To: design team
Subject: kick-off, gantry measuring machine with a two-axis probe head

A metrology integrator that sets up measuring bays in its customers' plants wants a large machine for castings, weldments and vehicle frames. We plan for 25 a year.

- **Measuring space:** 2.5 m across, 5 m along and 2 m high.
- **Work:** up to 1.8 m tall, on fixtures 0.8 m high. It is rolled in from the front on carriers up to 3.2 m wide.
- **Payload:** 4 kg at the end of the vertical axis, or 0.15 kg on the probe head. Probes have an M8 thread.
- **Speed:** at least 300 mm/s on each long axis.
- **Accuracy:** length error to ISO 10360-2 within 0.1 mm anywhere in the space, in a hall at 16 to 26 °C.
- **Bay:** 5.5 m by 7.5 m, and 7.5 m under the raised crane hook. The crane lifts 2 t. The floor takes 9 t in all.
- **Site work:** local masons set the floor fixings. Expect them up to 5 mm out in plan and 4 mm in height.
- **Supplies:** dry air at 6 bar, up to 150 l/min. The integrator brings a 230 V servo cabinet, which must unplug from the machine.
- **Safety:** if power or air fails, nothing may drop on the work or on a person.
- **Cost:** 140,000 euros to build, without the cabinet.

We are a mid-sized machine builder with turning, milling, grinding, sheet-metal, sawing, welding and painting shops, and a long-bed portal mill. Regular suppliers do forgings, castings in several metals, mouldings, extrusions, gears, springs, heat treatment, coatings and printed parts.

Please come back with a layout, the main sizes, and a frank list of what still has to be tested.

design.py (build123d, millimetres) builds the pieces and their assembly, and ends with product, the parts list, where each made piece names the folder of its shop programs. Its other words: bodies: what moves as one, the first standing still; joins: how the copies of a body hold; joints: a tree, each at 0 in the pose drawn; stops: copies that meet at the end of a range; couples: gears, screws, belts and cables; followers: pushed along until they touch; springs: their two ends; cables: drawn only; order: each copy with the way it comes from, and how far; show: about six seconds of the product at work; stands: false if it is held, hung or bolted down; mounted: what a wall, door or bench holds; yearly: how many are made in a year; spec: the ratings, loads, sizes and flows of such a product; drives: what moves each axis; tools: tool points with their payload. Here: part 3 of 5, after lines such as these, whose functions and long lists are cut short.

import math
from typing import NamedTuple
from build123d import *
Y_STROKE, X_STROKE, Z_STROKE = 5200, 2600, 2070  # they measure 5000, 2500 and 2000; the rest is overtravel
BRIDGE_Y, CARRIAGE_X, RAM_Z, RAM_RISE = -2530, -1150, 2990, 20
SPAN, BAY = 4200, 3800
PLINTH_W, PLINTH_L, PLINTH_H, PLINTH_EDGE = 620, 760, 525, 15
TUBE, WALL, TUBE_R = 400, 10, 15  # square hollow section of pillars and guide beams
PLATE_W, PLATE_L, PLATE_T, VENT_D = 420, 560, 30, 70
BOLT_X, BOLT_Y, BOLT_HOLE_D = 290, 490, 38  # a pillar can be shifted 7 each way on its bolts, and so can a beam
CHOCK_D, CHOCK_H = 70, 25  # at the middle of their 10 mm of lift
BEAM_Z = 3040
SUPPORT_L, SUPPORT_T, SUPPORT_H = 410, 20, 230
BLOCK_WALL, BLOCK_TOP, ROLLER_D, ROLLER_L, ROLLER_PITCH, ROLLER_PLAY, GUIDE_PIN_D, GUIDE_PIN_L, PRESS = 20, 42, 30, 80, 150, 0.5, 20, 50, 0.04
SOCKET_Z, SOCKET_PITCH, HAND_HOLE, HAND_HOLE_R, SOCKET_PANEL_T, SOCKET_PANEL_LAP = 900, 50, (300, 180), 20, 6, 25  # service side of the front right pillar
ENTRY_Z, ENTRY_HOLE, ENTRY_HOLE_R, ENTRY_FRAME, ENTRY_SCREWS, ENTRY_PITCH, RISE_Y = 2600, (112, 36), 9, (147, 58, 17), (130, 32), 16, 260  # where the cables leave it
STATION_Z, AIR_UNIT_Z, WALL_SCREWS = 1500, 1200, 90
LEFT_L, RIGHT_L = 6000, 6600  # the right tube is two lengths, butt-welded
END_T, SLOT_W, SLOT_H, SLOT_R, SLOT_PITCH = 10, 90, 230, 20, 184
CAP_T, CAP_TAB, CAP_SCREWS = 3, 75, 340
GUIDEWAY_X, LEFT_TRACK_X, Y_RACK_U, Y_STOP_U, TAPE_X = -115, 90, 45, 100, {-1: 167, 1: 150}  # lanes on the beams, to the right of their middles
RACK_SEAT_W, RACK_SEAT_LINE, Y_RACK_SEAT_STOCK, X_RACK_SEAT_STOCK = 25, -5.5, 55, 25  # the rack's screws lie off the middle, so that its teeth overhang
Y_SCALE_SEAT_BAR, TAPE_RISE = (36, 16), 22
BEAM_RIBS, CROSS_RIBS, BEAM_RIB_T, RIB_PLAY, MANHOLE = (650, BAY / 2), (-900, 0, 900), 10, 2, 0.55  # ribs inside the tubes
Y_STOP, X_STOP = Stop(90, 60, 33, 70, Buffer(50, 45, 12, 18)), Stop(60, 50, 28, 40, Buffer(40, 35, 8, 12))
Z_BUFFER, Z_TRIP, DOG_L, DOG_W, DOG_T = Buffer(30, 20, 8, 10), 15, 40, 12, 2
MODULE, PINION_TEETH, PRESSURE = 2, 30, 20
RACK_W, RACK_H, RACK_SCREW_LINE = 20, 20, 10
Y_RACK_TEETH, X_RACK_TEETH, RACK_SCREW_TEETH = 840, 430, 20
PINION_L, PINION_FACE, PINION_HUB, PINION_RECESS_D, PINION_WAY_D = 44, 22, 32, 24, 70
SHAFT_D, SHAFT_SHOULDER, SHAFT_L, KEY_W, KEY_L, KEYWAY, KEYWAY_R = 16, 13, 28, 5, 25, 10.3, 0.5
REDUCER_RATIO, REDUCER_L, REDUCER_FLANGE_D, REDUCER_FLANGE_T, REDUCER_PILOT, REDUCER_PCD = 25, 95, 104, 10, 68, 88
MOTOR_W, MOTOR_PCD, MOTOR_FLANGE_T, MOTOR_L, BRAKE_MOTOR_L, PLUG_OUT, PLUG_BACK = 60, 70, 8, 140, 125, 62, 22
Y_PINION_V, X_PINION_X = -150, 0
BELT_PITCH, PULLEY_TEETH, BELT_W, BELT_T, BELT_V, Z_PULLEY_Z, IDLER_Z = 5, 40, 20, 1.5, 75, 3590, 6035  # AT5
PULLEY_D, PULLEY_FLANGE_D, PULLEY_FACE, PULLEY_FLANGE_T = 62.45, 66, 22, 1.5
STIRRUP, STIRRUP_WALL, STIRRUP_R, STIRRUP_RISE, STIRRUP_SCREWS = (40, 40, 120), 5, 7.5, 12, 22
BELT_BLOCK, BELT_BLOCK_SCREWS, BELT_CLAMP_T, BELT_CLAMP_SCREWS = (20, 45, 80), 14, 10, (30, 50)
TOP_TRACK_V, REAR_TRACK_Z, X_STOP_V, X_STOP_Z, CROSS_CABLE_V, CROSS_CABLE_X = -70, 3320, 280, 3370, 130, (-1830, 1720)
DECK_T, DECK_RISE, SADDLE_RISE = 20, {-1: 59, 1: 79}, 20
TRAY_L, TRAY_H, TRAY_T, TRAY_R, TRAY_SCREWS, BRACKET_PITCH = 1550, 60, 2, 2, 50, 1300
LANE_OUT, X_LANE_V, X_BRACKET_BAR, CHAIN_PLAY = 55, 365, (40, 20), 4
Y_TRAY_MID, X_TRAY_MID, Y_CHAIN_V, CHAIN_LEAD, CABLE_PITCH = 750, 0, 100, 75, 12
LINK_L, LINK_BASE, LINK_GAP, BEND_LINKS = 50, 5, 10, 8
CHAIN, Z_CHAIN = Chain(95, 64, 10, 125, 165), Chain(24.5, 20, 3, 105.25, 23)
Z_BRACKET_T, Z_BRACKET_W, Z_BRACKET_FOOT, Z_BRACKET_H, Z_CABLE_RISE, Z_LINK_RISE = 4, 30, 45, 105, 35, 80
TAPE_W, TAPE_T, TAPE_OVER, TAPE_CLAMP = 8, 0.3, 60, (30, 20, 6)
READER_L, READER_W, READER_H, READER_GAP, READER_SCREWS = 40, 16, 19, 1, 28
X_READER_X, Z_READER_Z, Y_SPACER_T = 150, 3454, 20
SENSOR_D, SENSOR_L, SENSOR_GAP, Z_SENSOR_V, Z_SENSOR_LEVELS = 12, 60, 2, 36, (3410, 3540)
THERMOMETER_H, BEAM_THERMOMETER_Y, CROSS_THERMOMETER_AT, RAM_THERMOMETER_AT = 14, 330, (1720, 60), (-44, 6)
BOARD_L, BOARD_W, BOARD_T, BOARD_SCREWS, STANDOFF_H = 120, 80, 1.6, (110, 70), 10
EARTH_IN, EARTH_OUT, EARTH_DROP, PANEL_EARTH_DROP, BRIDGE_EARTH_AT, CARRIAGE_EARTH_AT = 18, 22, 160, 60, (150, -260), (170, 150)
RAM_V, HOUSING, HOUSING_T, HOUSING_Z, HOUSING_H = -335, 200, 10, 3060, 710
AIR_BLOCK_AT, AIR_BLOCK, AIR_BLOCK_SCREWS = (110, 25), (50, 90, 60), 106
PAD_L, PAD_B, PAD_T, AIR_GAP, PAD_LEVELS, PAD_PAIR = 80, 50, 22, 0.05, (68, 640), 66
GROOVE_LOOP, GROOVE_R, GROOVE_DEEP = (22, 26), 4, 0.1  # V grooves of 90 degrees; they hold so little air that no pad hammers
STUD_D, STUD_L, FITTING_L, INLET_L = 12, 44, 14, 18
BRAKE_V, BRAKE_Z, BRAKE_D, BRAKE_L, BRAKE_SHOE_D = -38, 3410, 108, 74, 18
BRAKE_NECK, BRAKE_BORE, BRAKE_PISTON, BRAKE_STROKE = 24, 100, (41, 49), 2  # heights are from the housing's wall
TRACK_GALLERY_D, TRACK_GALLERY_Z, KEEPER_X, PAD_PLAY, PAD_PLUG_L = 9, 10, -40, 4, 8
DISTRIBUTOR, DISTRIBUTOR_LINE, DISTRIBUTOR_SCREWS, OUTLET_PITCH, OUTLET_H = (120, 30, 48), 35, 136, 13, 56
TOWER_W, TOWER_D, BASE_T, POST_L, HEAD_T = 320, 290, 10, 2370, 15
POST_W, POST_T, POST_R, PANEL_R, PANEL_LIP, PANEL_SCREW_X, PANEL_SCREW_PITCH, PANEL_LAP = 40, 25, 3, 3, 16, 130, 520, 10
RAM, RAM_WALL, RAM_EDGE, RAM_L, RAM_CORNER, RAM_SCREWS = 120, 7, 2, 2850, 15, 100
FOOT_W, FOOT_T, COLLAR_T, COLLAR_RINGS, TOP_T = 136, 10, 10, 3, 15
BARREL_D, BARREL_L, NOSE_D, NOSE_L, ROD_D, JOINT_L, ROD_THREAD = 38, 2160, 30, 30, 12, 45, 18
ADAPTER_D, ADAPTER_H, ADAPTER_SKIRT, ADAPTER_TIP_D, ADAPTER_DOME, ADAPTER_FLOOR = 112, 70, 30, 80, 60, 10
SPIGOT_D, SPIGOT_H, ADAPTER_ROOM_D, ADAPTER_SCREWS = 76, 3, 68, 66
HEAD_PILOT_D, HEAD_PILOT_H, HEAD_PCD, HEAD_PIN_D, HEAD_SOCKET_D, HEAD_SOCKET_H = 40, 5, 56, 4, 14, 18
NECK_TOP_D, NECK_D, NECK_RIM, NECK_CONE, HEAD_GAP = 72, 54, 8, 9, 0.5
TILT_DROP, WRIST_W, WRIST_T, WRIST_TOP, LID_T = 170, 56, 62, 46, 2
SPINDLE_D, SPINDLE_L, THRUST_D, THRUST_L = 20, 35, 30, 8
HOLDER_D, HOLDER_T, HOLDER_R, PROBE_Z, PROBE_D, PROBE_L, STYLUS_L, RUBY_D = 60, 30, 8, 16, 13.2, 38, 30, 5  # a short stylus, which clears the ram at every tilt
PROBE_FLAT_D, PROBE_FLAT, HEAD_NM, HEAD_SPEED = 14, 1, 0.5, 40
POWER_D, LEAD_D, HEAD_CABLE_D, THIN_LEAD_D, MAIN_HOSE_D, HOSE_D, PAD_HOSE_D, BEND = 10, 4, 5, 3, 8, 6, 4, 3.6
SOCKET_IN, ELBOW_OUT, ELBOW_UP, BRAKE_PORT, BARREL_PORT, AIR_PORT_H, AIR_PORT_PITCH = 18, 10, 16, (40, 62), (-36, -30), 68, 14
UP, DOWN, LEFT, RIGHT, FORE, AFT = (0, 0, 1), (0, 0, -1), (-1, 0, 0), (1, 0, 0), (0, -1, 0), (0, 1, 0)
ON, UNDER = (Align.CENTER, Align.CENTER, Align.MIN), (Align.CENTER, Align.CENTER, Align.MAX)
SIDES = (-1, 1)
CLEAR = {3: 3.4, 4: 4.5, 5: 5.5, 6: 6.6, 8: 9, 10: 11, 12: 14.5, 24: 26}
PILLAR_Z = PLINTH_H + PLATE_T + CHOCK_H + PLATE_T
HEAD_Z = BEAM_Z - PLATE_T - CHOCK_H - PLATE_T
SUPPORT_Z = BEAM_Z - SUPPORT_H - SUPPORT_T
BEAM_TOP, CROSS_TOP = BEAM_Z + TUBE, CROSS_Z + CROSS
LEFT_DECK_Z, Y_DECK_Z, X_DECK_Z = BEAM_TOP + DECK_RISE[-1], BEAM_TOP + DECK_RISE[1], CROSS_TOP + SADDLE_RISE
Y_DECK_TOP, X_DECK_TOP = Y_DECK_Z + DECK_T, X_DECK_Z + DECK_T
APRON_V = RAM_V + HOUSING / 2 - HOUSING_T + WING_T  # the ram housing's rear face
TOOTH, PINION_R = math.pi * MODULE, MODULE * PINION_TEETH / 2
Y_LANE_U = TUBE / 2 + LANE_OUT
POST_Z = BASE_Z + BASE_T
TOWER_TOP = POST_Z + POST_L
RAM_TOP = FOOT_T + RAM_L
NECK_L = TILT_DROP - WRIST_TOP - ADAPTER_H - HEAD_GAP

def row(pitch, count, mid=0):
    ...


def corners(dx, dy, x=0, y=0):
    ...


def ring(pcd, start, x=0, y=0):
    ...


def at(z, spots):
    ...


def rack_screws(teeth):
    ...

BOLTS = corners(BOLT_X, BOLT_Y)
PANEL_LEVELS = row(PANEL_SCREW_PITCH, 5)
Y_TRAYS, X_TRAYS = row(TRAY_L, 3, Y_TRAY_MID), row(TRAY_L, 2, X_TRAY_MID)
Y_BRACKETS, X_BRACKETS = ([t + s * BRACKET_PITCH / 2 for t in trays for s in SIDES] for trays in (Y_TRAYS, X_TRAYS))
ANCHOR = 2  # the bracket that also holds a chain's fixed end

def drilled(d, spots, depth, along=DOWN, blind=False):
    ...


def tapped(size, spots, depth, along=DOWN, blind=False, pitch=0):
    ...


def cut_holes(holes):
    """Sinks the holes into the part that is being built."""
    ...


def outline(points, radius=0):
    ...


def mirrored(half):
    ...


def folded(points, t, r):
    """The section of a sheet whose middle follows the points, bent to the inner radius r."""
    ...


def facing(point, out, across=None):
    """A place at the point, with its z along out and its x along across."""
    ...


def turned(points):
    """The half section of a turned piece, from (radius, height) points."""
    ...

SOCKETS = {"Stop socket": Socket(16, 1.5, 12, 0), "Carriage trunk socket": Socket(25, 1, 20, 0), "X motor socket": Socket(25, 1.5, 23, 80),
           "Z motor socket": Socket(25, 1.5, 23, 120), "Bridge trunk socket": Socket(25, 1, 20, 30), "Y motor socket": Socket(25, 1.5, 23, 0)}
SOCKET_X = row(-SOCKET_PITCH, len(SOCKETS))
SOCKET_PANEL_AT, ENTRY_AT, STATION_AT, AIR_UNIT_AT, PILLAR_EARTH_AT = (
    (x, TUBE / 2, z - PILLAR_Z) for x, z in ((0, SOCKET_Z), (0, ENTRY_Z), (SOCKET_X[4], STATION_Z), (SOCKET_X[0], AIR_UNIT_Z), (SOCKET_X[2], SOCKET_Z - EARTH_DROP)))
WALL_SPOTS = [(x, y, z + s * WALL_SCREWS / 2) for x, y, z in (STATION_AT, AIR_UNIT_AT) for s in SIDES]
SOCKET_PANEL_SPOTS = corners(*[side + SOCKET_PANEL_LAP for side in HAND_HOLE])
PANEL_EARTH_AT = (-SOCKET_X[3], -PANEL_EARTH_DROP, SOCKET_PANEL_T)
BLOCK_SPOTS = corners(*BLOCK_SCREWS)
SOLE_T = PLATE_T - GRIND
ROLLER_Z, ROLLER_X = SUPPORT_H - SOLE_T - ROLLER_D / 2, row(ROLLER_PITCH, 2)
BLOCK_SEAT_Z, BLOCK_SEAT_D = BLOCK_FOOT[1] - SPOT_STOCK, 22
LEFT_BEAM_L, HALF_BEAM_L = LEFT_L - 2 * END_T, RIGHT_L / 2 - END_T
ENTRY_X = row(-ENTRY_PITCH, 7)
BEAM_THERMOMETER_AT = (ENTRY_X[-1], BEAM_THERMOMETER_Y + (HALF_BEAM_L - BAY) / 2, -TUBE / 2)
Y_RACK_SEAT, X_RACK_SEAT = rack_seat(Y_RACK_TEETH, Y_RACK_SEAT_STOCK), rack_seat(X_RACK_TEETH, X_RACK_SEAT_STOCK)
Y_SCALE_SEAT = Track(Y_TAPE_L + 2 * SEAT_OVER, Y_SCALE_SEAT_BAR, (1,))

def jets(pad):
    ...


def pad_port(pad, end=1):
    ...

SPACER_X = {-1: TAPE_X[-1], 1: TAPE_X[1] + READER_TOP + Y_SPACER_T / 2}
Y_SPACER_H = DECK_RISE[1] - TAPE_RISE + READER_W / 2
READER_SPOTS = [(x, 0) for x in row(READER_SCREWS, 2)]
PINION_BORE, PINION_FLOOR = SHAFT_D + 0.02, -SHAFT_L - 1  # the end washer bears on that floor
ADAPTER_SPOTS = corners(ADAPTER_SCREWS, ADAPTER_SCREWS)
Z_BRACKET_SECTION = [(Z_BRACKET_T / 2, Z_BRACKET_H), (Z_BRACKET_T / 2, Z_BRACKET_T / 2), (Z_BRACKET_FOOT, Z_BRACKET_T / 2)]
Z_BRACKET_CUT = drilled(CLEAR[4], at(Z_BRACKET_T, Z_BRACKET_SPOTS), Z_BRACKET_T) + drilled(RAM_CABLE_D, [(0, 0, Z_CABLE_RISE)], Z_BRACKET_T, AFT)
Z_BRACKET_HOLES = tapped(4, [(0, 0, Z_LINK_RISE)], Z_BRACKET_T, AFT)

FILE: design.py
def make_z_chain_bracket():
    with BuildPart() as bracket:
        extrude(Plane.YZ * folded(Z_BRACKET_SECTION, Z_BRACKET_T, Z_BRACKET_T), Z_BRACKET_W / 2, both=True)
        cut_holes(Z_BRACKET_CUT + Z_BRACKET_HOLES)
    return bracket.part


# ---------------------------------------------------------------- head adapter
HEAD_SPOTS, HEAD_PIN_AT = ring(HEAD_PCD, 45), (HEAD_PCD / 2, 0)
ADAPTER_OUTSIDE = [(ADAPTER_TIP_D / 2, 0), (ADAPTER_D / 2, ADAPTER_H - ADAPTER_SKIRT), (ADAPTER_D / 2, ADAPTER_H - 0.5), (ADAPTER_D / 2 - 0.5, ADAPTER_H),
                   (SPIGOT_D / 2, ADAPTER_H), (SPIGOT_D / 2, ADAPTER_H + SPIGOT_H - 0.5), (SPIGOT_D / 2 - 0.5, ADAPTER_H + SPIGOT_H)]
PILOT_R = HEAD_PILOT_D / 2 + 0.025
ADAPTER_PILOT = [(PILOT_R + 0.5, 0), (PILOT_R, 0.5), (PILOT_R, ADAPTER_FLOOR)]
ADAPTER_HOLES = (tapped(5, at(ADAPTER_H, ADAPTER_SPOTS), 12, blind=True) + drilled(CLEAR[4], at(0, HEAD_SPOTS), ADAPTER_FLOOR, UP)
                 + drilled(HEAD_PIN_D + 0.1, [(*HEAD_PIN_AT, 0)], ADAPTER_FLOOR, UP))


def make_head_adapter():  # takes the head's flange by its pilot, its pin and four screws
    with BuildPart() as adapter:
        with BuildSketch(Plane.XZ):
            with BuildLine():
                RadiusArc(*ADAPTER_OUTSIDE[:2], -ADAPTER_DOME)
                Polyline(*ADAPTER_OUTSIDE[1:], (ADAPTER_ROOM_D / 2, ADAPTER_H + SPIGOT_H), (ADAPTER_ROOM_D / 2, ADAPTER_FLOOR), *ADAPTER_PILOT[::-1], ADAPTER_OUTSIDE[0])
            make_face()
        revolve(axis=Axis.Z)
        cut_holes(ADAPTER_HOLES)
    return adapter.part


# ---------------------------------------------------------------- bought pieces
CAP_HEADS = {4: (7, 3), 5: (8.5, 4), 6: (10, 5), 8: (13, 6), 10: (16, 8), 12: (18, 10)}  # head and key
BUTTON_HEADS = {3: (5.7, 1.65, 2), 4: (7.6, 2.2, 2.5), 5: (9.5, 2.75, 3), 6: (10.5, 3.3, 4)}  # head, its height, and key
BOLT_L, ANCHOR_BOLT_L, BOLT_HEAD, WASHER_D, WASHER_T = 90, 130, (36, 15), 60, 8
END_WASHER_D, END_WASHER_T, SPRING_WASHER_T, PLUG_L = 20, 1.5, 1.6, 6


def hexagon(flats, low, high, mode=Mode.ADD):
    """Adds a hexagon prism to the part that is being built."""
    with BuildSketch(Plane.XY.offset(low)) as section:
        RegularPolygon(flats / 2, 6, major_radius=False)
    extrude(section.sketch, high - low, mode=mode)


def rod(d, low, high, mode=Mode.ADD):
    """Adds a cylinder to the part that is being built."""
    with Locations((0, 0, low)):
        Cylinder(d / 2, high - low, align=ON, mode=mode)


def make_screw(d, length):
    head, key = CAP_HEADS[d]
    with BuildPart() as screw:
        rod(d, -length, 0)
        rod(head, 0, d)
        hexagon(key, d / 2, d, Mode.SUBTRACT)
    return screw.part


def make_button_screw(d, length):
    head, height, key = BUTTON_HEADS[d]
    with BuildPart() as screw:
        with BuildSketch(Plane.XZ):
            with BuildLine():
                Polyline((key * 0.6, height), (0, height), (0, -length), (d / 2, -length), (d / 2, 0), (head / 2, 0), (head / 2, height * 0.15))
                RadiusArc((head / 2, height * 0.15), (key * 0.6, height), -head * 0.6)
            make_face()
        revolve(axis=Axis.Z)
        hexagon(key, height * 0.3, height, Mode.SUBTRACT)
    return screw.part


SHOULDER_SCREWS = {6: (5, 9.5, 10, 4.5, 3), 10: (8, 13, 16, 7, 5)}  # ISO 7379: thread and its length, head and its height, key
KEEPER_LENGTHS = (16, 20, 25, 30, 35)


def make_shoulder_screw(d, length):
    size, reach, head, height, key = SHOULDER_SCREWS[d]
    with BuildPart() as screw:
        rod(size, -reach, 0)
        rod(d, 0, length)
        rod(head, length, length + height)
        hexagon(key, length + height * 0.4, length + height, Mode.SUBTRACT)
    return screw.part


def make_gallery_plug():  # set with thread sealant
    with BuildPart() as plug:
        rod(6, -PLUG_L, 0)
        hexagon(3, -2, 0, Mode.SUBTRACT)
    return plug.part


def make_levelling_chock():  # two rings on a fine thread, under a spherical washer; turned with a hook spanner, with the bolt slack
    with BuildPart() as chock:
        rod(CHOCK_D, 0, 10)
        rod(CHOCK_D - 16, 10, 12)
        rod(CHOCK_D, 12, 20)
        rod(CHOCK_D - 10, 20, CHOCK_H)
        rod(BOLT_HOLE_D, 0, CHOCK_H, Mode.SUBTRACT)
        cut_holes([h for way in (LEFT, RIGHT, FORE, AFT) for h in drilled(5, [(-way[0] * CHOCK_D / 2, -way[1] * CHOCK_D / 2, 16)], 6, way)])
    return chock.part


def make_bolt(length):
    with BuildPart() as bolt:
        rod(24, -length, 0)
        hexagon(BOLT_HEAD[0], 0, BOLT_HEAD[1])
    return bolt.part


def make_ring(bore, outside, height):
    with BuildPart() as washer:
        rod(outside, 0, height)
        rod(bore, 0, height, Mode.SUBTRACT)
    return washer.part


def make_nut(d, flats, height):
    with BuildPart() as nut:
        hexagon(flats, 0, height)
        rod(d, 0, height, Mode.SUBTRACT)
    return nut.part


def make_hanger_nut():  # self-locking
    with BuildPart() as nut:
        hexagon(16, 0, 8.4)
        rod(14, 8.4, 11.4)
        rod(10, 0, 11.4, Mode.SUBTRACT)
    return nut.part


def make_earth_stud():  # with its toothed washer and two nuts
    with BuildPart() as stud:
        rod(6, -EARTH_IN, EARTH_OUT)
        rod(14, 0, 1.5)
        hexagon(10, 1.5, 6.5)
        hexagon(10, 10, 15)
    return stud.part


def make_standoff(d, flats, height):
    with BuildPart() as standoff:
        hexagon(flats, 0, height)
        rod(d, -2 * d, 0)
        rod(d, height - 2 * d, height, Mode.SUBTRACT)
    return standoff.part


def make_roller(d, length):
    with BuildPart() as roller:
        rod(d, 0, length)
        chamfer(roller.edges().filter_by(GeomType.CIRCLE), 1)
    return roller.part


RACK_SINK = 5.5


def make_rack(teeth):  # the pitch line lies on y = 0, with a tooth at x = 0; sold in lengths that butt in pitch, and drawn as one
    lean, end, deep = math.tan(math.radians(PRESSURE)), teeth * TOOTH / 2, 1.25 * MODULE
    gap = [(-TOOTH / 4 - MODULE * lean, MODULE), (deep * lean - TOOTH / 4, -deep), (TOOTH / 4 - deep * lean, -deep), (TOOTH / 4 + MODULE * lean, MODULE)]
    with BuildPart() as rack:
        extrude(outline([(-end, MODULE - RACK_W), (-end, MODULE), *[(mid + x, y) for mid in row(TOOTH, teeth) for x, y in gap], (end, MODULE), (end, MODULE - RACK_W)]), RACK_H, dir=UP)
        with Locations(*[(x, -RACK_SCREW_LINE, RACK_H) for x in rack_screws(teeth)]):
            CounterBoreHole(CLEAR[5] / 2, 4.75, RACK_SINK, RACK_H)
    return rack.part


def make_tape(length):  # is fixed at one end, and floats on its adhesive
    with BuildPart() as tape:
        Box(length, TAPE_W, TAPE_T, align=ON)
    return tape.part


def make_tape_clamp():
    with BuildPart() as clamp:
        Box(*TAPE_CLAMP, align=ON)
        chamfer(clamp.edges().group_by(Axis.Z)[-1], 1.5)
    return clamp.part


def make_thermometer():
    with BuildPart() as sensor:
        rod(5, -8, 0)
        hexagon(8, 0, 5)
        rod(6, 5, THERMOMETER_H)
    return sensor.part


READER_HOLES = tapped(4, at(0, READER_SPOTS), 12)


def make_reader():  # its lead leaves the +x end
    with BuildPart() as reader:
        Box(READER_L, READER_W, READER_H, align=UNDER)
        chamfer(reader.edges().filter_by(Axis.Z), 1)
        cut_holes(READER_HOLES)
    return reader.part


def make_sensor():
    with BuildPart() as sensor:
        rod(SENSOR_D, 0, SENSOR_L)
    return sensor.part


def make_buffer(size):
    with BuildPart() as buffer:
        rod(size.d, 0, size.height)
        fillet(buffer.edges().group_by(Axis.Z)[-1], 2)
        rod(size.stud, -size.stud_l, 0)
    return buffer.part


MOTOR_SPOTS, MOTOR_SHAFT_D, MOTOR_SHAFT_L, MOTOR_PILOT = ring(MOTOR_PCD, 45), 14, 30, 50
REDUCER_HOLES = tapped(5, at(REDUCER_L, MOTOR_SPOTS), 14)
CARRIER = (50, 15, 40)  # the planet carrier's diameter, underside and top
COLLAR, CLAMP_AT = (36, 74, 88), (11.5, 4, 81)  # the input's collar, and the seat of its screw
CLAMP_WAY = drilled(8, [CLAMP_AT], MOTOR_W / 2, AFT)
SHAFT_END, KEY_Z = -SHAFT_SHOULDER - SHAFT_L, -SHAFT_SHOULDER - SHAFT_L / 2
KEY_PLACE = Plane((SHAFT_D / 2 - 3, 0, KEY_Z), x_dir=UP, z_dir=RIGHT)


def make_reducer():
    with BuildPart() as case:
        rod(REDUCER_PILOT, -6, 0)
        rod(REDUCER_FLANGE_D, 0, REDUCER_FLANGE_T)
        rod(REDUCER_PILOT - 2, REDUCER_FLANGE_T, REDUCER_L - 25)
        with BuildSketch(Plane.XY.offset(REDUCER_L)):
            RectangleRounded(MOTOR_W, MOTOR_W, 4)
        extrude(amount=-25)
        rod(SHAFT_D + 4.1, -6, CARRIER[1], Mode.SUBTRACT)
        rod(CARRIER[0] + 0.1, CARRIER[1] - 0.05, CARRIER[2] + 11.05, Mode.SUBTRACT)
        rod(24.1, CARRIER[2], REDUCER_L, Mode.SUBTRACT)
        rod(COLLAR[0] + 3, COLLAR[1] - 1, REDUCER_L, Mode.SUBTRACT)
        rod(MOTOR_PILOT + 0.04, REDUCER_L - 4, REDUCER_L, Mode.SUBTRACT)
        cut_holes(REDUCER_HOLES + CLAMP_WAY + drilled(CLEAR[6], at(REDUCER_FLANGE_T, ring(REDUCER_PCD, 0)), REDUCER_FLANGE_T))
    return case.part


def make_key():
    with BuildPart() as key:
        with BuildSketch():
            SlotOverall(KEY_L, KEY_W)
        extrude(amount=KEY_W)
        chamfer(key.edges().group_by(Axis.Z)[-1], 0.3)
    return key.part


SHAFT_HOLES = tapped(5, [(0, 0, SHAFT_END)], 12.5, UP)


def make_reducer_shaft():
    with BuildPart() as shaft:
        rod(*CARRIER)
        rod(SHAFT_D + 4, -SHAFT_SHOULDER, CARRIER[1])
        rod(SHAFT_D, SHAFT_END, -SHAFT_SHOULDER)
        with BuildSketch(KEY_PLACE):
            SlotOverall(KEY_L, KEY_W)
        extrude(amount=KEY_W, mode=Mode.SUBTRACT)
        cut_holes(SHAFT_HOLES)
    return shaft.part


HUB_HOLES = tapped(4, [(CLAMP_AT[0], -0.5, CLAMP_AT[2])], 14, FORE)


def make_reducer_hub():  # the input: a slit collar that clamps the motor's shaft
    with BuildPart() as hub:
        rod(CARRIER[0], CARRIER[2] + 0.5, CARRIER[2] + 11)
        rod(24, CARRIER[2] + 11, COLLAR[1])
        rod(*COLLAR)
        rod(MOTOR_SHAFT_D, REDUCER_L - MOTOR_SHAFT_L - 1, REDUCER_L, Mode.SUBTRACT)
        with Locations((0, 0, REDUCER_L - MOTOR_SHAFT_L)):
            Box(COLLAR[0], 1, MOTOR_SHAFT_L, align=(Align.MIN, Align.CENTER, Align.MIN), mode=Mode.SUBTRACT)
        cut_holes(HUB_HOLES + drilled(CLEAR[4], [CLAMP_AT], CLAMP_AT[1], FORE) + CLAMP_WAY)
    return hub.part


ROTOR_Z = (15, 70)


def make_motor(length, rotor_d):  # its hybrid plug looks along +x
    with BuildPart() as case:
        with BuildSketch():
            RectangleRounded(MOTOR_W, MOTOR_W, 4)
        extrude(amount=length)
        with Locations(*at(MOTOR_FLANGE_T, ring(MOTOR_PCD + 8, 45))):
            Cylinder(9, length, align=ON, mode=Mode.SUBTRACT)
        rod(MOTOR_PILOT, -3, 0)
        with Locations(Plane((0, 0, length - PLUG_BACK), z_dir=RIGHT)):
            Cylinder(13, PLUG_OUT, align=ON)
        rod(MOTOR_SHAFT_D + 0.1, -3, ROTOR_Z[1] + 12, Mode.SUBTRACT)
        rod(rotor_d + 1, ROTOR_Z[0] - 0.05, ROTOR_Z[1] + 0.05, Mode.SUBTRACT)
        cut_holes(drilled(CLEAR[5], at(MOTOR_FLANGE_T, MOTOR_SPOTS), MOTOR_FLANGE_T))
    return case.part


def make_motor_rotor(d):
    with BuildPart() as rotor:
        rod(MOTOR_SHAFT_D, -MOTOR_SHAFT_L, ROTOR_Z[1] + 10)
        rod(d, *ROTOR_Z)
    return rotor.part


BELT_DROP = HOUSING / 2 - HOUSING_T + DECK_T - SHAFT_SHOULDER - BELT_V  # from the shaft's shoulder to the middle of the belt
IDLER_W, IDLER_RACE = STIRRUP[1] - 2 * STIRRUP_WALL - 0.1, (16, 24, 16)  # the inner sleeve's diameter, and its race's diameter and width


def toothed_rim(middle):
    """Adds a flanged AT5 pulley to the part that is being built."""
    rod(PULLEY_FLANGE_D, middle - PULLEY_FACE / 2 - PULLEY_FLANGE_T, middle + PULLEY_FACE / 2 + PULLEY_FLANGE_T)
    with BuildSketch(Plane.XY.offset(middle)) as gaps:
        Circle(PULLEY_FLANGE_D)
        Circle(PULLEY_D / 2, mode=Mode.SUBTRACT)
        with PolarLocations(PULLEY_D / 2, PULLEY_TEETH):
            Trapezoid(4.5, 2.2, 65, rotation=90)
    extrude(gaps.sketch, PULLEY_FACE / 2, both=True, mode=Mode.SUBTRACT)


def make_belt_pulley():  # keyed to the reducer's shaft, as the pinions are
    with BuildPart() as pulley:
        toothed_rim(-BELT_DROP)
        rod(PINION_HUB, -BELT_DROP, 0)
        rod(PINION_BORE, PINION_FLOOR, 0, Mode.SUBTRACT)
        rod(PINION_RECESS_D, -PINION_L, PINION_FLOOR, Mode.SUBTRACT)
        with BuildSketch():
            Rectangle(KEYWAY, KEY_W, align=(Align.MIN, Align.CENTER))
        extrude(amount=PINION_FLOOR, mode=Mode.SUBTRACT)
    return pulley.part


def make_idler():
    sleeve, race, width = IDLER_RACE
    with BuildPart() as idler:
        toothed_rim(0)
        rod(sleeve + 1, -IDLER_W, IDLER_W, Mode.SUBTRACT)
        rod(race + 0.06, -width / 2 - 0.05, width / 2 + 0.05, Mode.SUBTRACT)
    return idler.part


def make_idler_sleeve():
    d, race, width = IDLER_RACE
    with BuildPart() as sleeve:
        rod(d, -IDLER_W / 2, IDLER_W / 2)
        rod(race, -width / 2, width / 2)
        rod(10.05, -IDLER_W, IDLER_W, Mode.SUBTRACT)
    return sleeve.part


def make_belt():  # its ends butt in the clamp; drawn as a loop, without its teeth
    with BuildPart() as belt:
        with BuildSketch():
            SlotCenterToCenter(IDLER_Z - Z_PULLEY_Z, PULLEY_D + 2 * BELT_T)
            SlotCenterToCenter(IDLER_Z - Z_PULLEY_Z, PULLEY_D, mode=Mode.SUBTRACT)
        extrude(amount=BELT_W / 2, both=True)
    return belt.part


def make_belt_clamp():  # holds eight teeth of each end; drawn without them
    with BuildPart() as clamp:
        Box(*BELT_BLOCK[1:], BELT_CLAMP_T, align=ON)
        Box(BELT_W + 0.5, BELT_BLOCK[2], BELT_T, align=ON, mode=Mode.SUBTRACT)
        cut_holes(drilled(CLEAR[5], at(BELT_CLAMP_T, corners(*BELT_CLAMP_SCREWS)), BELT_CLAMP_T))
    return clamp.part


def make_chain_bend(chain):  # the links that are in the bend; the straight runs are drawn with the cables
    inner, outer, w = chain.radius - chain.height / 2, chain.radius + chain.height / 2, chain.width / 2
    step, bar = 180 / BEND_LINKS, chain.height / 12

    def edge(r):
        corner = r / math.cos(math.radians(step / 2))
        joints = [math.radians(a) for a in row(step, BEND_LINKS)]
        return [(-chain.leg, -r), *[(corner * math.cos(a), corner * math.sin(a)) for a in joints], (-chain.leg, r)]

    with BuildPart() as bend:
        extrude(Plane.XZ * outline(edge(outer) + edge(inner)[::-1]), w, both=True)
        with BuildSketch(Plane.YZ):  # the bands' edges are bevelled where they lie in the tray
            with Locations((-w, -outer), (w, -outer)):
                RegularPolygon(chain.band / 4, 4)
        extrude(amount=2 * outer, both=True, mode=Mode.SUBTRACT)
        Box(4 * outer, chain.width - 2 * chain.band, 4 * outer, mode=Mode.SUBTRACT)
        with BuildSketch(Plane.XZ):
            for radius in (inner + bar / 2, outer - 3.2 - bar / 2):
                with PolarLocations(radius, BEND_LINKS + 1, -90, 180, endpoint=True):
                    Rectangle(bar, min(chain.height * 0.8, LINK_L / 2))
        extrude(amount=w - chain.band, both=True)
    return bend.part


def link_base(chain):
    return min(LINK_BASE, chain.band)


def make_chain_link(chain, screws, size):  # the chain's end bracket
    w, base, bevel = chain.width / 2, link_base(chain), chain.band / 4
    with BuildPart() as link:
        extrude(Plane.YZ * outline(mirrored([(w - bevel, 0), (w, bevel), (w, chain.height), (w - chain.band, chain.height), (w - chain.band, base)])), LINK_L / 2, both=True)
        cut_holes(drilled(CLEAR[size], [(0, y, base) for y in row(TRAY_SCREWS, screws)], base))
    return link.part


def make_socket(size):
    with BuildPart() as socket:
        rod(size.thread - 4, -SOCKET_IN, -SOCKET_PANEL_T)
        rod(size.thread, -SOCKET_PANEL_T, 0)
        hexagon(size.thread + 5, 0, 5)
        rod(size.plug + 2, 5, size.plug + 2)
        rod(size.plug - 2, size.plug / 2, size.plug + 2, Mode.SUBTRACT)
        with Locations(Rot(0, 0, size.key) * Pos(0, size.plug / 2 - 1, size.plug / 2)):
            Box(2, 2, size.plug / 2 + 2, align=ON)
    return socket.part


def make_cable_entry():  # splits to take cables that have their plugs on, and grips each
    length, width, height = ENTRY_FRAME
    with BuildPart() as frame:
        with BuildSketch():
            RectangleRounded(length, width, 5)
            for x, d in zip(ENTRY_X, [POWER_D] * len(SOCKETS) + [THIN_LEAD_D]):
                with Locations((-x, 0)):
                    Circle(d / 2 + 0.05, mode=Mode.SUBTRACT)
        extrude(amount=height)
        cut_holes(drilled(CLEAR[5], at(height, corners(*ENTRY_SCREWS)), height))
    return frame.part


def make_grommet(width, length, deep):  # lines a hole or a slot
    def rim(grow):
        return SlotOverall(length + 2 * grow, width + 2 * grow, rotation=90) if length > width else Circle(width / 2 + grow)

    lip, sleeve, way = rim(3), rim(0), rim(-1.5)
    with BuildPart() as grommet:
        extrude(lip, 2)
        extrude(sleeve, -deep)
        extrude(way, deep, both=True, mode=Mode.SUBTRACT)
    return grommet.part


STRAP_T, STATION_W, STATION_H = 3, 68, 53


def wall_strap():
    """Adds the strap by which a unit is screwed to the pillar."""
    with BuildSketch() as strap:
        RectangleRounded(30, WALL_SCREWS + 16, 4)
        with GridLocations(0, WALL_SCREWS, 1, 2):
            Circle(CLEAR[5] / 2, mode=Mode.SUBTRACT)
    extrude(strap.sketch, STRAP_T)


def make_stop_station():
    with BuildPart() as box:
        with BuildSketch():
            RectangleRounded(STATION_W, STATION_W, 5)
        extrude(amount=STATION_H)
        fillet(box.edges().group_by(Axis.Z)[-1], 2)
        wall_strap()
    return box.part


def make_stop_button():
    with BuildPart() as button:
        rod(40, STATION_H + 20, STATION_H + 39)
        fillet(button.edges().group_by(Axis.Z)[-1], 8)
        rod(29.5, STATION_H, STATION_H + 20)
    return button.part


def make_air_unit():  # filter, regulator with gauge, dump valve and pressure switch, with a G1/4 inlet
    with BuildPart() as unit:
        wall_strap()
        with Locations((0, 0, STRAP_T)):
            Box(90, 44, 44, align=ON)
        with Locations(Plane((28, -100, 25), z_dir=AFT)):
            Cylinder(15, 155, align=ON)
        with Locations((-28, 22, 25)):
            Box(24, 36, 30, align=(Align.CENTER, Align.MIN, Align.CENTER))
        with Locations((20, 0, STRAP_T + 44)):
            Cylinder(20, 18, align=ON)
        with Locations(Plane((45, 0, 25), z_dir=RIGHT)):
            Cylinder(6.5, 22, align=ON)
    return unit.part


AIR_PORTS = dict(zip(("right brake", "pads", "left brake", "balance", "inlet", "lead"), row(AIR_PORT_PITCH, 6)))


def make_air_block():  # precision regulator for the counterbalance, brake valve and pressure switch
    with BuildPart() as block:
        with BuildSketch():
            RectangleRounded(AIR_BLOCK[0], AIR_BLOCK_SCREWS + 16, 4)
            with GridLocations(0, AIR_BLOCK_SCREWS, 1, 2):
                Circle(CLEAR[5] / 2, mode=Mode.SUBTRACT)
        extrude(amount=STRAP_T)
        Box(*AIR_BLOCK, align=ON)
        with Locations(*[(0, v, 0) for v in AIR_PORTS.values()]):
            Cylinder(6.5, AIR_PORT_H, align=ON)
        with Locations(Plane((0, 0, AIR_BLOCK[2] / 2), z_dir=LEFT)):
            Cylinder(14, AIR_BLOCK[0] / 2 + 18, align=ON)
    return block.part


def make_fitting():
    with BuildPart() as fitting:
        rod(5, -4, 0)
        hexagon(8, 0, 4)
        rod(8, 4, FITTING_L)
        rod(2.5, -4, FITTING_L, Mode.SUBTRACT)
        rod(PAD_HOSE_D, 3, FITTING_L, Mode.SUBTRACT)
    return fitting.part


def make_elbow():  # its tube leaves along +x
    with BuildPart() as elbow:
        rod(10, -6, 0)
        hexagon(14, 0, 3)
        rod(13, 3, INLET_L)
        with Locations(Plane((0, 0, ELBOW_OUT), z_dir=RIGHT)):
            Cylinder(6.4, ELBOW_UP, align=ON)
            Cylinder(MAIN_HOSE_D / 2, ELBOW_UP, align=ON, mode=Mode.SUBTRACT)
        rod(6, -6, ELBOW_OUT + 2, Mode.SUBTRACT)
    return elbow.part


OUTLETS = row(OUTLET_PITCH, 8)


def make_distributor():  # the supply passes straight through it, along x
    length, width, height = DISTRIBUTOR
    with BuildPart() as block:
        with BuildSketch():
            RectangleRounded(DISTRIBUTOR_SCREWS + 14, width, 4)
            with GridLocations(DISTRIBUTOR_SCREWS, 0, 2, 1):
                Circle(CLEAR[5] / 2, mode=Mode.SUBTRACT)
        extrude(amount=STRAP_T)
        Box(*DISTRIBUTOR, align=ON)
        with Locations(*[(x, 0) for x in OUTLETS]):
            rod(10, height, OUTLET_H)
            rod(PAD_HOSE_D, DISTRIBUTOR_LINE, OUTLET_H, Mode.SUBTRACT)
        cut_holes(drilled(POWER_D, [(length / 2, 0, DISTRIBUTOR_LINE)], length, LEFT))
    return block.part


def make_pad_fitting():
    with BuildPart() as fitting:
        rod(10, -6, 0)
        hexagon(13, 0, 5)
        rod(10, 5, FITTING_L)
        rod(3, -6, FITTING_L, Mode.SUBTRACT)
        rod(PAD_HOSE_D, 3, FITTING_L, Mode.SUBTRACT)
    return fitting.part


def make_pad_plug():  # DIN 906, M10 x 1, set with thread sealant; its taper is left out
    with BuildPart() as plug:
        rod(10, -PAD_PLUG_L, 0)
        hexagon(5, -PAD_PLUG_L / 2, 0, Mode.SUBTRACT)
    return plug.part


def make_blanking_plug():
    with BuildPart() as plug:
        rod(PAD_HOSE_D, -12, 0)
        rod(7, 0, 10)
    return plug.part


STUD_NECK = 7


def make_stud(pad):  # measured from the middle of its ball
    with BuildPart() as stud:
        Sphere(pad.ball / 2)
        rod(0.6 * pad.ball, 0, STUD_NECK)
        rod(pad.stud, STUD_NECK, pad.stud_l)
        hexagon(pad.stud / 2, pad.stud_l - pad.stud / 2, pad.stud_l, Mode.SUBTRACT)
    return stud.part


def make_brake_shoe():  # two face each other, so that the pads take none of their force; drawn released, as air holds them off the ram
    with BuildPart() as shoe:
        rod(BRAKE_SHOE_D, 0.3 - (HOUSING - RAM) / 2, BRAKE_PISTON[0])
        rod(BRAKE_BORE, *BRAKE_PISTON)
    return shoe.part


def make_brake():  # its port looks along +y, and opens under the piston; the pads' hoses pass its neck
    with BuildPart() as brake:
        rod(BRAKE_D, BRAKE_NECK, BRAKE_L)
        chamfer(brake.edges().group_by(Axis.Z)[-1], 2)
        hexagon(41, 0, BRAKE_NECK)
        rod(24, -HOUSING_T, 0)
        with Locations(Plane((0, 0, BRAKE_PORT[0]), z_dir=AFT)):
            Cylinder(6, BRAKE_PORT[1], align=ON)
        rod(BRAKE_SHOE_D + 0.06, -HOUSING_T, BRAKE_PISTON[0], Mode.SUBTRACT)
        rod(BRAKE_BORE + 0.06, BRAKE_PISTON[0] - BRAKE_STROKE, BRAKE_PISTON[1], Mode.SUBTRACT)
    return brake.part


CYLINDER_BORE, CYLINDER_CAP, PISTON_L = 32, 20, 25
ROD_TOP = TOWER_TOP - JOINT_L
ROD_L = ROD_TOP - (RAM_Z + RAM_TOP + RAM_RISE - Z_STROKE - CYLINDER_CAP - 10)


def make_barrel():
    with BuildPart() as barrel:
        rod(BARREL_D, -BARREL_L, 0)
        rod(NOSE_D, 0, NOSE_L)
        with Locations((BARREL_PORT[0] - 5, 0, BARREL_PORT[1])):
            Box(-BARREL_PORT[0] - 10, 10, 10, align=(Align.MIN, Align.CENTER, Align.MAX))
        rod(CYLINDER_BORE, CYLINDER_CAP - BARREL_L, -CYLINDER_CAP, Mode.SUBTRACT)
        rod(ROD_D + 0.1, -CYLINDER_CAP, NOSE_L, Mode.SUBTRACT)
        rod(9, -BARREL_L, CYLINDER_CAP - BARREL_L, Mode.SUBTRACT)  # the rear port is left open, as a vent
    return barrel.part


def make_piston_rod():
    with BuildPart() as piston:
        rod(10, 0, ROD_THREAD)
        rod(ROD_D, -ROD_L, 0)
        rod(CYLINDER_BORE - 0.1, -ROD_L - PISTON_L, -ROD_L)
    return piston.part


JOINT_STUD = HEAD_T + 13


def make_floating_joint():  # keeps side loads off the ram
    with BuildPart() as joint:
        rod(26, 12 - JOINT_L, 0)
        hexagon(17, -JOINT_L, 12 - JOINT_L)
        rod(10, 0, JOINT_STUD)
        rod(10, -JOINT_L, ROD_THREAD + 2 - JOINT_L, Mode.SUBTRACT)
    return joint.part


WRIST_BACK, WRIST_MID = HEAD_GAP + WRIST_T, HEAD_GAP + WRIST_T / 2
PROBE_AT = (0, HOLDER_D / 2 - PROBE_FLAT, -PROBE_Z)
NECK_HOLES, HOLDER_HOLES = tapped(4, at(0, HEAD_SPOTS), 8), tapped(8, [PROBE_AT], 10, FORE)


def spindle(place, play=0, mode=Mode.ADD):
    """Adds a spindle of the head to the part that is being built, or with play takes out its room."""
    with Locations(place):
        rod(SPINDLE_D + 2 * play, 0, SPINDLE_L, mode)
        rod(THRUST_D + 2 * play, SPINDLE_L - THRUST_L - play, SPINDLE_L + play, mode)


def make_head_neck():  # the head's flange, with its keyed socket; the motors, index locks, end stops and wiring inside the head are left undrawn
    r = NECK_D / 2
    with BuildPart() as neck:
        revolve(turned([(0, -NECK_L), (r - 0.5, -NECK_L), (r, 0.5 - NECK_L), (r, -NECK_RIM - NECK_CONE), (NECK_TOP_D / 2, -NECK_RIM), (NECK_TOP_D / 2, 0), (0, 0)]), Axis.Z)
        rod(HEAD_PILOT_D, 0, HEAD_PILOT_H)
        rod(HEAD_SOCKET_D, 0, HEAD_SOCKET_H)
        with Locations(HEAD_PIN_AT):
            rod(HEAD_PIN_D, 0, HEAD_PILOT_H)
        spindle(Pos(0, 0, -NECK_L - HEAD_GAP), 0.02, Mode.SUBTRACT)
        cut_holes(NECK_HOLES)
    return neck.part


def make_wrist():  # measured from the tilt axis, with the swivel axis along x
    with BuildPart() as wrist:
        with BuildSketch(Plane.XY.offset(HEAD_GAP)) as shape:
            Circle(WRIST_W / 2)
            Rectangle(WRIST_TOP, WRIST_W, align=(Align.MIN, Align.CENTER))
            fillet(shape.vertices().group_by(Axis.X)[-1], 2)
        extrude(amount=WRIST_T)
        chamfer(wrist.edges().group_by(Axis.Z)[-1], 1)
        rod(WRIST_W - 10, WRIST_BACK, WRIST_BACK + LID_T)
        spindle(Location(Plane((WRIST_TOP, 0, WRIST_MID), z_dir=RIGHT)))
        spindle(Pos(0, 0, 0), 0.02, Mode.SUBTRACT)
    return wrist.part


def make_probe_holder():  # M8 probe socket, with its sprung and insulated centre contact
    with BuildPart() as holder:
        rod(HOLDER_D, -HOLDER_T, 0)
        fillet(holder.edges().group_by(Axis.Z)[0], HOLDER_R)
        spindle(Pos(0, 0, 0))
        cut_holes(drilled(PROBE_FLAT_D, [(0, HOLDER_D / 2, -PROBE_Z)], PROBE_FLAT, FORE) + HOLDER_HOLES)
        with Locations(Plane(PROBE_AT, z_dir=AFT)):
            rod(2, -10, -8)
    return holder.part


def make_probe():
    with BuildPart() as probe:
        revolve(turned([(0, -8), (4, -8), (4, 0), (PROBE_D / 2, 0), (PROBE_D / 2, PROBE_L - 6), (3, PROBE_L), (0, PROBE_L)]), Axis.Z)
        rod(3, PROBE_L - 5, PROBE_L, Mode.SUBTRACT)
    return probe.part


def make_stylus():
    with BuildPart() as stylus:
        revolve(turned([(0, -3.5), (1.5, -3.5), (1.5, 0), (2.5, 0), (2.5, 6), (1.25, 9), (1.25, STYLUS_L), (0, STYLUS_L)]), Axis.Z)
        with Locations((0, 0, STYLUS_L)):
            Sphere(RUBY_D / 2)
    return stylus.part


# ---------------------------------------------------------------- putting it together
HERE = Location()
PLACES, BODIES, JOINS, FASTENERS = {}, {"frame": []}, [], {}
HEAD_STANDARD = {"Screw": "ISO4762", "Button screw": "ISO7380"}

def spots(points, out=UP, across=None):
    return [facing(p, out, across) for p in points]


def go(way, distance):
    return Vector(way) * distance


def point(frame, p=(0, 0, 0)):
    return [round(c, 3) for c in (frame * Pos(p)).position]


def heading(frame, way):
    return [round(c, 5) for c in (frame * Pos(way)).position - frame.position]


class Subassembly(NamedTuple):
    """Something that is built as one. Places, and the ways that pieces come from, are given in its frame."""
    name: str
    body: str
    frame: Location
    steps: list

    def at(self, frame=HERE, body=None):
        """The same unit, seen from another frame or body."""
        return Subassembly(self.name, body or self.body, self.frame * frame, self.steps)

    def aside(self, name, frame=HERE, body=None):
        """A new unit, built aside."""
        return Subassembly(name, body or self.body, self.frame * frame, [])

    def toward(self, way, distance):
        """A move that is given in the directions of the whole machine."""
        return go(heading(self.frame.inverse(), way), distance)

    def place(self, piece, places=(HERE,)):
        known = PLACES.setdefault(piece, [])
        copies = [f"{piece}-{len(known) + k + 1}" for k in range(len(places))]
        known.extend(self.frame * p for p in places)
        BODIES.setdefault(self.body, []).extend(copies)
        return copies

    def put(self, copies, *moves):
        step = {"put": copies}
        if len(moves) == 1:
            step.update({"from": heading(self.frame, moves[0].normalized()), "travel": moves[0].length})
        elif moves:
            step["path"] = [heading(self.frame, m) for m in moves]
        self.steps.append(step)

    def add(self, piece, places, *moves, **joins):
        """One step: copies of a piece, each joined (weld, glue, press) to the copies named."""
        copies = self.place(piece, places if isinstance(places, list) else [places])
        self.put(copies, *moves)
        JOINS.extend([other, copy, how] for how, others in joins.items() for copy in copies for other in others)
        return copies

    def screw(self, d, length, points, out=UP, head="Screw"):
        piece = f"{head} M{d}x{length}"
        FASTENERS[piece] = {"bought": f"{HEAD_STANDARD[head]} M{d}x{length}"}
        return self.add(piece, spots(points, out), go(out, length + 15))

    def button(self, d, length, points, out=UP):
        return self.screw(d, length, points, out, "Button screw")

    def mount(self, unit, *moves):
        self.steps.append({"group": unit.name, "steps": unit.steps})
        self.put(["@" + unit.name], *moves)


BRIDGE = Pos(0, BRIDGE_Y, 0)
CARRIAGE = BRIDGE * Pos(CARRIAGE_X, 0, 0)
RAM_AXIS = CARRIAGE * Pos(0, RAM_V, 0)
RAM_FOOT = RAM_AXIS * Pos(0, 0, RAM_Z)
SWIVEL = RAM_FOOT * Pos(0, 0, -ADAPTER_H)
TILT = RAM_FOOT * facing((0, -WRIST_MID, -TILT_DROP), AFT, UP)
PROBE = TILT * facing(PROBE_AT, AFT, UP)
SERVICE_PILLAR = Pos(SPAN / 2, -BAY / 2, PILLAR_Z)
LEFT_DECK, RIGHT_DECK = (BRIDGE * Pos(s * SPAN / 2, 0, z + DECK_T) for s, z in zip(SIDES, (LEFT_DECK_Z, Y_DECK_Z)))  # their top faces
SADDLE = CARRIAGE * Pos(0, 0, X_DECK_TOP)
HOUSING_BACK = CARRIAGE * facing((0, APRON_V, HOUSING_Z), FORE, RIGHT)
ALONG_Y, HALF_TURN, UPSIDE_DOWN = Rot(0, 0, 90), Rot(0, 0, 180), Rot(180, 0, 0)
UNDER_RACK = HALF_TURN * Pos(0, -RACK_SEAT_LINE, 0)
Y_RANGE = [-Y_STROKE / 2 - BRIDGE_Y, Y_STROKE / 2 - BRIDGE_Y]
X_RANGE = [-X_STROKE / 2 - CARRIAGE_X, X_STROKE / 2 - CARRIAGE_X]
Z_RANGE = [RAM_RISE - Z_STROKE, RAM_RISE]
Y_SENSOR_REACH, X_SENSOR_REACH = Y_DECK_TOP - BEAM_TOP - Y_STOP.side - SENSOR_GAP, X_DECK_TOP - X_STOP_Z - X_STOP.side - SENSOR_GAP
Z_SENSOR_REACH = (HOUSING - RAM) / 2 - DOG_T - SENSOR_GAP

# An energy chain's bend moves half as far as its free end, and is just clear of it at the far end of the travel.
CHAIN_H, BEND_LEAD = 2 * CHAIN.radius + CHAIN.height, LINK_L / 2 + LINK_GAP
Y_FLOOR, X_FLOOR = Y_DECK_Z - CHAIN_H, X_DECK_Z - CHAIN_H
Z_FIXED_LINK, Z_MOVING_LINK = POST_Z + POST_L / 2 + PANEL_LEVELS[1], RAM_Z + RAM_TOP + TOP_T + Z_LINK_RISE
Y_BEND = Pos(SPAN / 2 + Y_LANE_U, BRIDGE_Y + Y_CHAIN_V + BEND_LEAD + CHAIN.leg + Y_RANGE[1] / 2, Y_FLOOR + CHAIN_H / 2) * ALONG_Y
X_BEND = BRIDGE * Pos(CARRIAGE_X - BEND_LEAD - CHAIN.leg + X_RANGE[0] / 2, X_LANE_V, X_FLOOR + CHAIN_H / 2) * Rot(0, 0, 180)
Z_BEND = RAM_AXIS * facing((-PANEL_SCREW_X, 0, Z_MOVING_LINK + BEND_LEAD + Z_CHAIN.leg + Z_RANGE[1] / 2), FORE, UP)

SITE = Subassembly("site", "frame", HERE, [])
BUFFERS, LUGS, MESHES, PORTS, SPRINGS = {}, {}, {}, {}, []


def bolt_down(unit, piece, length, z, out):
    unit.add("Washer", spots(at(z, BOLTS), out), go(out, 30))
    unit.add(piece, spots(at(z + out[2] * WASHER_T, BOLTS), out), go(out, length + 15))


def fit_rear_support(spot):
    block = spot.at(Pos(0, 0, SUPPORT_Z + SUPPORT_T))
    block.add("Bearing block", HERE, go(UP, 50))
    block.screw(12, 40, at(BLOCK_SEAT_Z, BLOCK_SPOTS))
    block.add("Roller", spots([(x - ROLLER_L / 2, 0, ROLLER_Z) for x in ROLLER_X], RIGHT), go(UP, 50))


def fit_services(pillar):
    pillar.add("Earth stud", facing(PILLAR_EARTH_AT, AFT, LEFT), go(AFT, 30))
    entry = pillar.at(facing(ENTRY_AT, AFT, LEFT))
    entry.add("Cable entry", HERE, go(UP, 30))
    entry.screw(5, 25, at(ENTRY_FRAME[2], corners(*ENTRY_SCREWS)))
    station = pillar.at(facing(STATION_AT, AFT, LEFT))
    station.put(station.place("Stop station") + station.place("Stop button"), go(UP, 30))
    pillar.add("Air unit", facing(AIR_UNIT_AT, AFT, LEFT), go(AFT, 30))
    pillar.at(Pos(0, STRAP_T, 0)).screw(5, 12, WALL_SPOTS, AFT)
    hole = pillar.at(facing(SOCKET_PANEL_AT, AFT, LEFT))
    panel = hole.aside("socket panel")
    panel.add("Socket panel", HERE)
    for x, socket in zip(SOCKET_X, SOCKETS):
        panel.add(socket, Pos(-x, 0, SOCKET_PANEL_T), go(UP, 40))
    panel.add("Earth stud", Pos(PANEL_EARTH_AT), go(UP, 30))
    hole.mount(panel, go(UP, 60))
    hole.button(6, 16, at(SOCKET_PANEL_T, SOCKET_PANEL_SPOTS))


def stand_pillar(name, side, end, piece):
    spot = SITE.at(Pos(side * SPAN / 2, end * BAY / 2, 0))
    spot.add("Plinth", HERE, go(UP, 100))
    spot.add("Anchor plate", Pos(0, 0, PLINTH_H), go(UP, 100))
    spot.add("Levelling chock", spots(at(PLINTH_H + PLATE_T, BOLTS)), go(UP, 50))
    pillar = spot.aside(name)
    foot = pillar.add("Pillar plate", Pos(0, 0, PILLAR_Z - PLATE_T))
    tube = pillar.add(piece, Pos(0, 0, PILLAR_Z), go(UP, 50), weld=foot)
    if end > 0:
        pillar.add("Support foot", Pos(0, 0, SUPPORT_Z), go(UP, 50), weld=tube)
    else:
        pillar.add("Pillar plate", Pos(0, 0, HEAD_Z), go(UP, 50), weld=tube)
    spot.mount(pillar, go(UP, 100))
    bolt_down(spot, "Anchor bolt", ANCHOR_BOLT_L, PILLAR_Z, UP)
    if end > 0:
        fit_rear_support(spot)
    else:
        spot.add("Levelling chock", spots(at(HEAD_Z + PLATE_T, BOLTS)), go(UP, 50))
    if piece == "Service pillar":
        fit_services(SITE.at(SERVICE_PILLAR))


def lay_rack(seat, axis, teeth):
    """The unit's frame lies on the rack's screw line."""
    seat.add(f"{axis} rack", Pos(0, RACK_SCREW_LINE, 0), go(UP, 50))
    seat.screw(5, 25, [(x, 0, RACK_H - RACK_SINK) for x in rack_screws(teeth)])


def fit_trays(lane, trays, brackets):
    for x in trays:
        lane.add("Tray", Pos(x, 0, -TRAY_T), go(UP, 100))
    lane.button(5, 10, [(x, y, 0) for x in brackets if x != brackets[ANCHOR] for y in row(TRAY_SCREWS, 2)])
    fit_link(lane.at(Pos(brackets[ANCHOR], 0, 0)))


def fit_link(seat):
    seat.add("Chain end", HERE, go(UP, 400))
    seat.button(5, 16, [(0, y, LINK_BASE) for y in row(TRAY_SCREWS, 2)])


def fit_buffers(lane, axis, stop, stroke):
    seat = (stroke + stop.length) / 2 + stop.buffer.height
    BUFFERS[axis] = [lane.add(f"{axis} buffer", facing((s * seat, 0, stop.axis), (-s, 0, 0)), go((-s, 0, 0), 30))[0] for s in SIDES]


def fit_y_drive_lanes(beam, tube):
    """The rack, the stops and the trays on the right beam; tube gives the length of tube that lies at a y."""
    rack, stops = (beam.at(Pos(u, v, BEAM_TOP) * ALONG_Y) for u, v in ((Y_RACK_U, Y_PINION_V), (Y_STOP_U, 0)))
    lane = beam.at(Pos(Y_LANE_U, 0, Y_FLOOR) * ALONG_Y)
    rack.add("Y rack seat", UNDER_RACK, go(UP, 70), weld=tube(-1) + tube(1))
    for s in SIDES:
        stops.add("Y stop block", Pos(s * (Y_STROKE / 2 + Y_STOP.length + Y_STOP.buffer.height), 0, 0) * Rot(0, 0, 90 + 90 * s), go(UP, 70), weld=tube(s))
    for y in Y_BRACKETS:
        lane.add("Tray bracket", facing((y, LANE_OUT, -TRAY_T), DOWN, RIGHT), go(FORE, 50), weld=tube(y))
    lay_rack(rack.at(Pos(0, 0, Y_RACK_SEAT.height)), "Y", Y_RACK_TEETH)
    fit_buffers(stops, "Y", Y_STOP, Y_STROKE)
    fit_trays(lane, Y_TRAYS, Y_BRACKETS)


def lift_beam(name, side):
    spot = SITE.at(Pos(side * SPAN / 2, 0, 0))
    beam, mid, length = spot.aside(name), BEAM_Z + TUBE / 2, RIGHT_L if side > 0 else LEFT_L
    if side > 0:
        front = beam.add("Right beam front", Pos(0, -HALF_BEAM_L / 2, mid))
        rear = beam.add("Right beam rear", Pos(0, HALF_BEAM_L / 2, mid), go(AFT, 50), weld=front)
    else:
        front = rear = beam.add("Left beam", Pos(0, 0, mid))

    def tube(y):
        return front if y < 0 else rear

    for s in SIDES:
        beam.add("Beam rib", spots([(0, s * y, mid) for y in BEAM_RIBS], (0, s, 0), (-s, 0, 0)), go((0, s, 0), length / 2 - BEAM_RIBS[0] + 50), weld=tube(s))
        beam.add("End plate", facing((0, s * (length / 2 - END_T), mid), (0, s, 0), (-s, 0, 0)), go((0, s, 0), 50), weld=tube(s))
    beam.add("Beam pad", Pos(0, -BAY / 2, BEAM_Z - PLATE_T), go(DOWN, 50), weld=front)
    sole = beam.add("Bearing sole", Pos(0, BAY / 2, BEAM_Z - SOLE_T), go(DOWN, 50), weld=rear)
    top = beam.at(Pos(0, 0, BEAM_TOP))
    # The right tape lies on its seat's side, and the left one along the middle of its top.
    back, rise, out = (Y_SCALE_SEAT.height, TAPE_RISE, RIGHT) if side > 0 else (Y_SCALE_SEAT.height / 2, Y_SCALE_SEAT.width, UP)
    scale_seat = top.add("Y scale seat", facing((TAPE_X[side] - back, 0, Y_SCALE_SEAT.width / 2), RIGHT, AFT), go(UP, 70), weld=sorted({*front, *rear}))
    if side > 0:
        first = top.add("Guideway", Pos(GUIDEWAY_X, -HALF_BEAM_L / 2, 0) * ALONG_Y, go(UP, 70), weld=front)
        top.add("Guideway", Pos(GUIDEWAY_X, HALF_BEAM_L / 2, 0) * ALONG_Y, go(UP, 70), weld=rear + first)
        fit_y_drive_lanes(beam, tube)
        beam.at(Pos(0, -HALF_BEAM_L / 2, mid)).add("Thermometer", facing(BEAM_THERMOMETER_AT, DOWN), go(DOWN, 30))
    else:
        top.add("Left track", Pos(LEFT_TRACK_X, 0, 0) * ALONG_Y, go(UP, 70), weld=front)
    beam.add("Guide pin", Pos(0, BAY / 2, BEAM_Z - GUIDE_PIN_L), go(DOWN, 50), press=sole)
    top.add("Y scale", facing((TAPE_X[side], 0, rise), out, AFT), go(out, 20), go(UP, 60), glue=scale_seat)
    spot.mount(beam, go(UP, 200))
    bolt_down(spot.at(Pos(0, -BAY / 2, 0)), "Bolt", BOLT_L, HEAD_Z, DOWN)


def close_beam(side):  # a cap's tab stands on the inner side, before the track
    end = SITE.at(Pos(side * SPAN / 2, -(RIGHT_L if side > 0 else LEFT_L) / 2, BEAM_Z + TUBE / 2))
    end.add("End cap", facing((0, -CAP_T, 0), AFT, LEFT) if side > 0 else facing((0, 0, 0), FORE, RIGHT), go(FORE, 30))
    end.button(6, 12, [(x, -CAP_T, z) for x, z in corners(CAP_SCREWS, CAP_SCREWS)], FORE)


def fit_reader(seat, spacer, height, wall, length, *moves):
    """The unit's frame lies on the face of the wall that carries the read head, which is on its -z side."""
    seat.add(spacer, Pos(0, 0, -height), *moves)
    seat.add("Read head", Pos(0, 0, -height), *moves)
    seat.screw(4, length, at(wall, READER_SPOTS))


def fit_right_reader(deck):
    foot = deck.at(Pos(SPACER_X[1], 0, -DECK_T - Y_SPACER_H) * ALONG_Y)
    unit = foot.aside("y reader spacer")
    unit.add("Y reader spacer", HERE)
    face = unit.at(facing((0, Y_SPACER_T / 2, READER_W / 2), FORE, RIGHT))
    face.add("Read head", HERE, go(DOWN, 30))
    face.screw(4, 30, at(Y_SPACER_T, READER_SPOTS))
    foot.mount(unit, go(DOWN, 500))
    foot.screw(4, 30, at(Y_SPACER_H + DECK_T, READER_SPOTS))


def keeper_screw(gap):
    """The shortest one that leaves a pad free to rock, for so much from the pad's back to the outside of the wall."""
    return f"Keeper screw 6x{min(length for length in KEEPER_LENGTHS if length > gap + 0.5)}"


def hang_track_pad(seat, name, pad, wall, nut, *moves):
    """The unit's frame lies on the track, with x toward the pad's port; the wall's outside and the nut's seat lie so far above it."""
    seat = seat.at(Pos(0, 0, AIR_GAP))
    seat.add(pad.stud_name, Pos(0, 0, pad.ball_z), go(UP, pad.ball_z + pad.stud_l + 10))
    if nut:
        seat.add(pad.nut_name, Pos(0, 0, nut - AIR_GAP), go(UP, 40))
    unit = seat.aside(f"{name} pad")
    body = unit.add(pad.name, HERE)
    unit.add("Air jet", spots(at(GROOVE_DEEP, jets(pad))), go(DOWN, 15), glue=body)
    unit.add("Pad fitting", facing(pad_port(pad), RIGHT), go(RIGHT, 20))
    if pad.plugged:
        unit.add("Pad plug", facing(pad_port(pad, -1), LEFT), go(LEFT, 20))
    seat.mount(unit, *moves)
    seat.add(keeper_screw(wall - AIR_GAP - pad.t), Pos(KEEPER_X, 0, pad.t), go(UP, 60))
    PORTS[name] = seat.frame * facing(pad_port(pad), RIGHT)


def lug_place(middle, inboard, t):
    """A pad's lug that hangs upright, by the middle of its stud's hole."""
    return facing(middle, Vector(inboard).cross(Vector(UP)), inboard) * Pos(0, 0, -t / 2)


def fit_distributor(seat, used):
    distributor = seat.add("Distributor", HERE, go(UP, 100))
    seat.screw(5, 12, [(x, 0, STRAP_T) for x in row(DISTRIBUTOR_SCREWS, 2)])
    for x in OUTLETS[used:]:
        seat.add("Blanking plug", Pos(x, 0, OUTLET_H), go(UP, 20), press=distributor)  # the outlet's collet grips it


def fit_sensors(seat, places, reach):
    """The unit's frame lies on the outer face of the wall; the switches' faces lie by reach below it."""
    seat.add("Limit switch", spots(at(-reach, places)), go(UP, reach + 15))
    seat.add("Lock nut", spots(at(0, places)), go(UP, SENSOR_L - reach + 10))


def fit_board(seat):
    seat.add("Board standoff", spots(at(0, corners(*BOARD_SCREWS))), go(UP, 20))
    seat.add("Junction board", Pos(0, 0, STANDOFF_H), go(UP, 60))
    seat.button(3, 6, at(STANDOFF_H + BOARD_T, corners(*BOARD_SCREWS)))
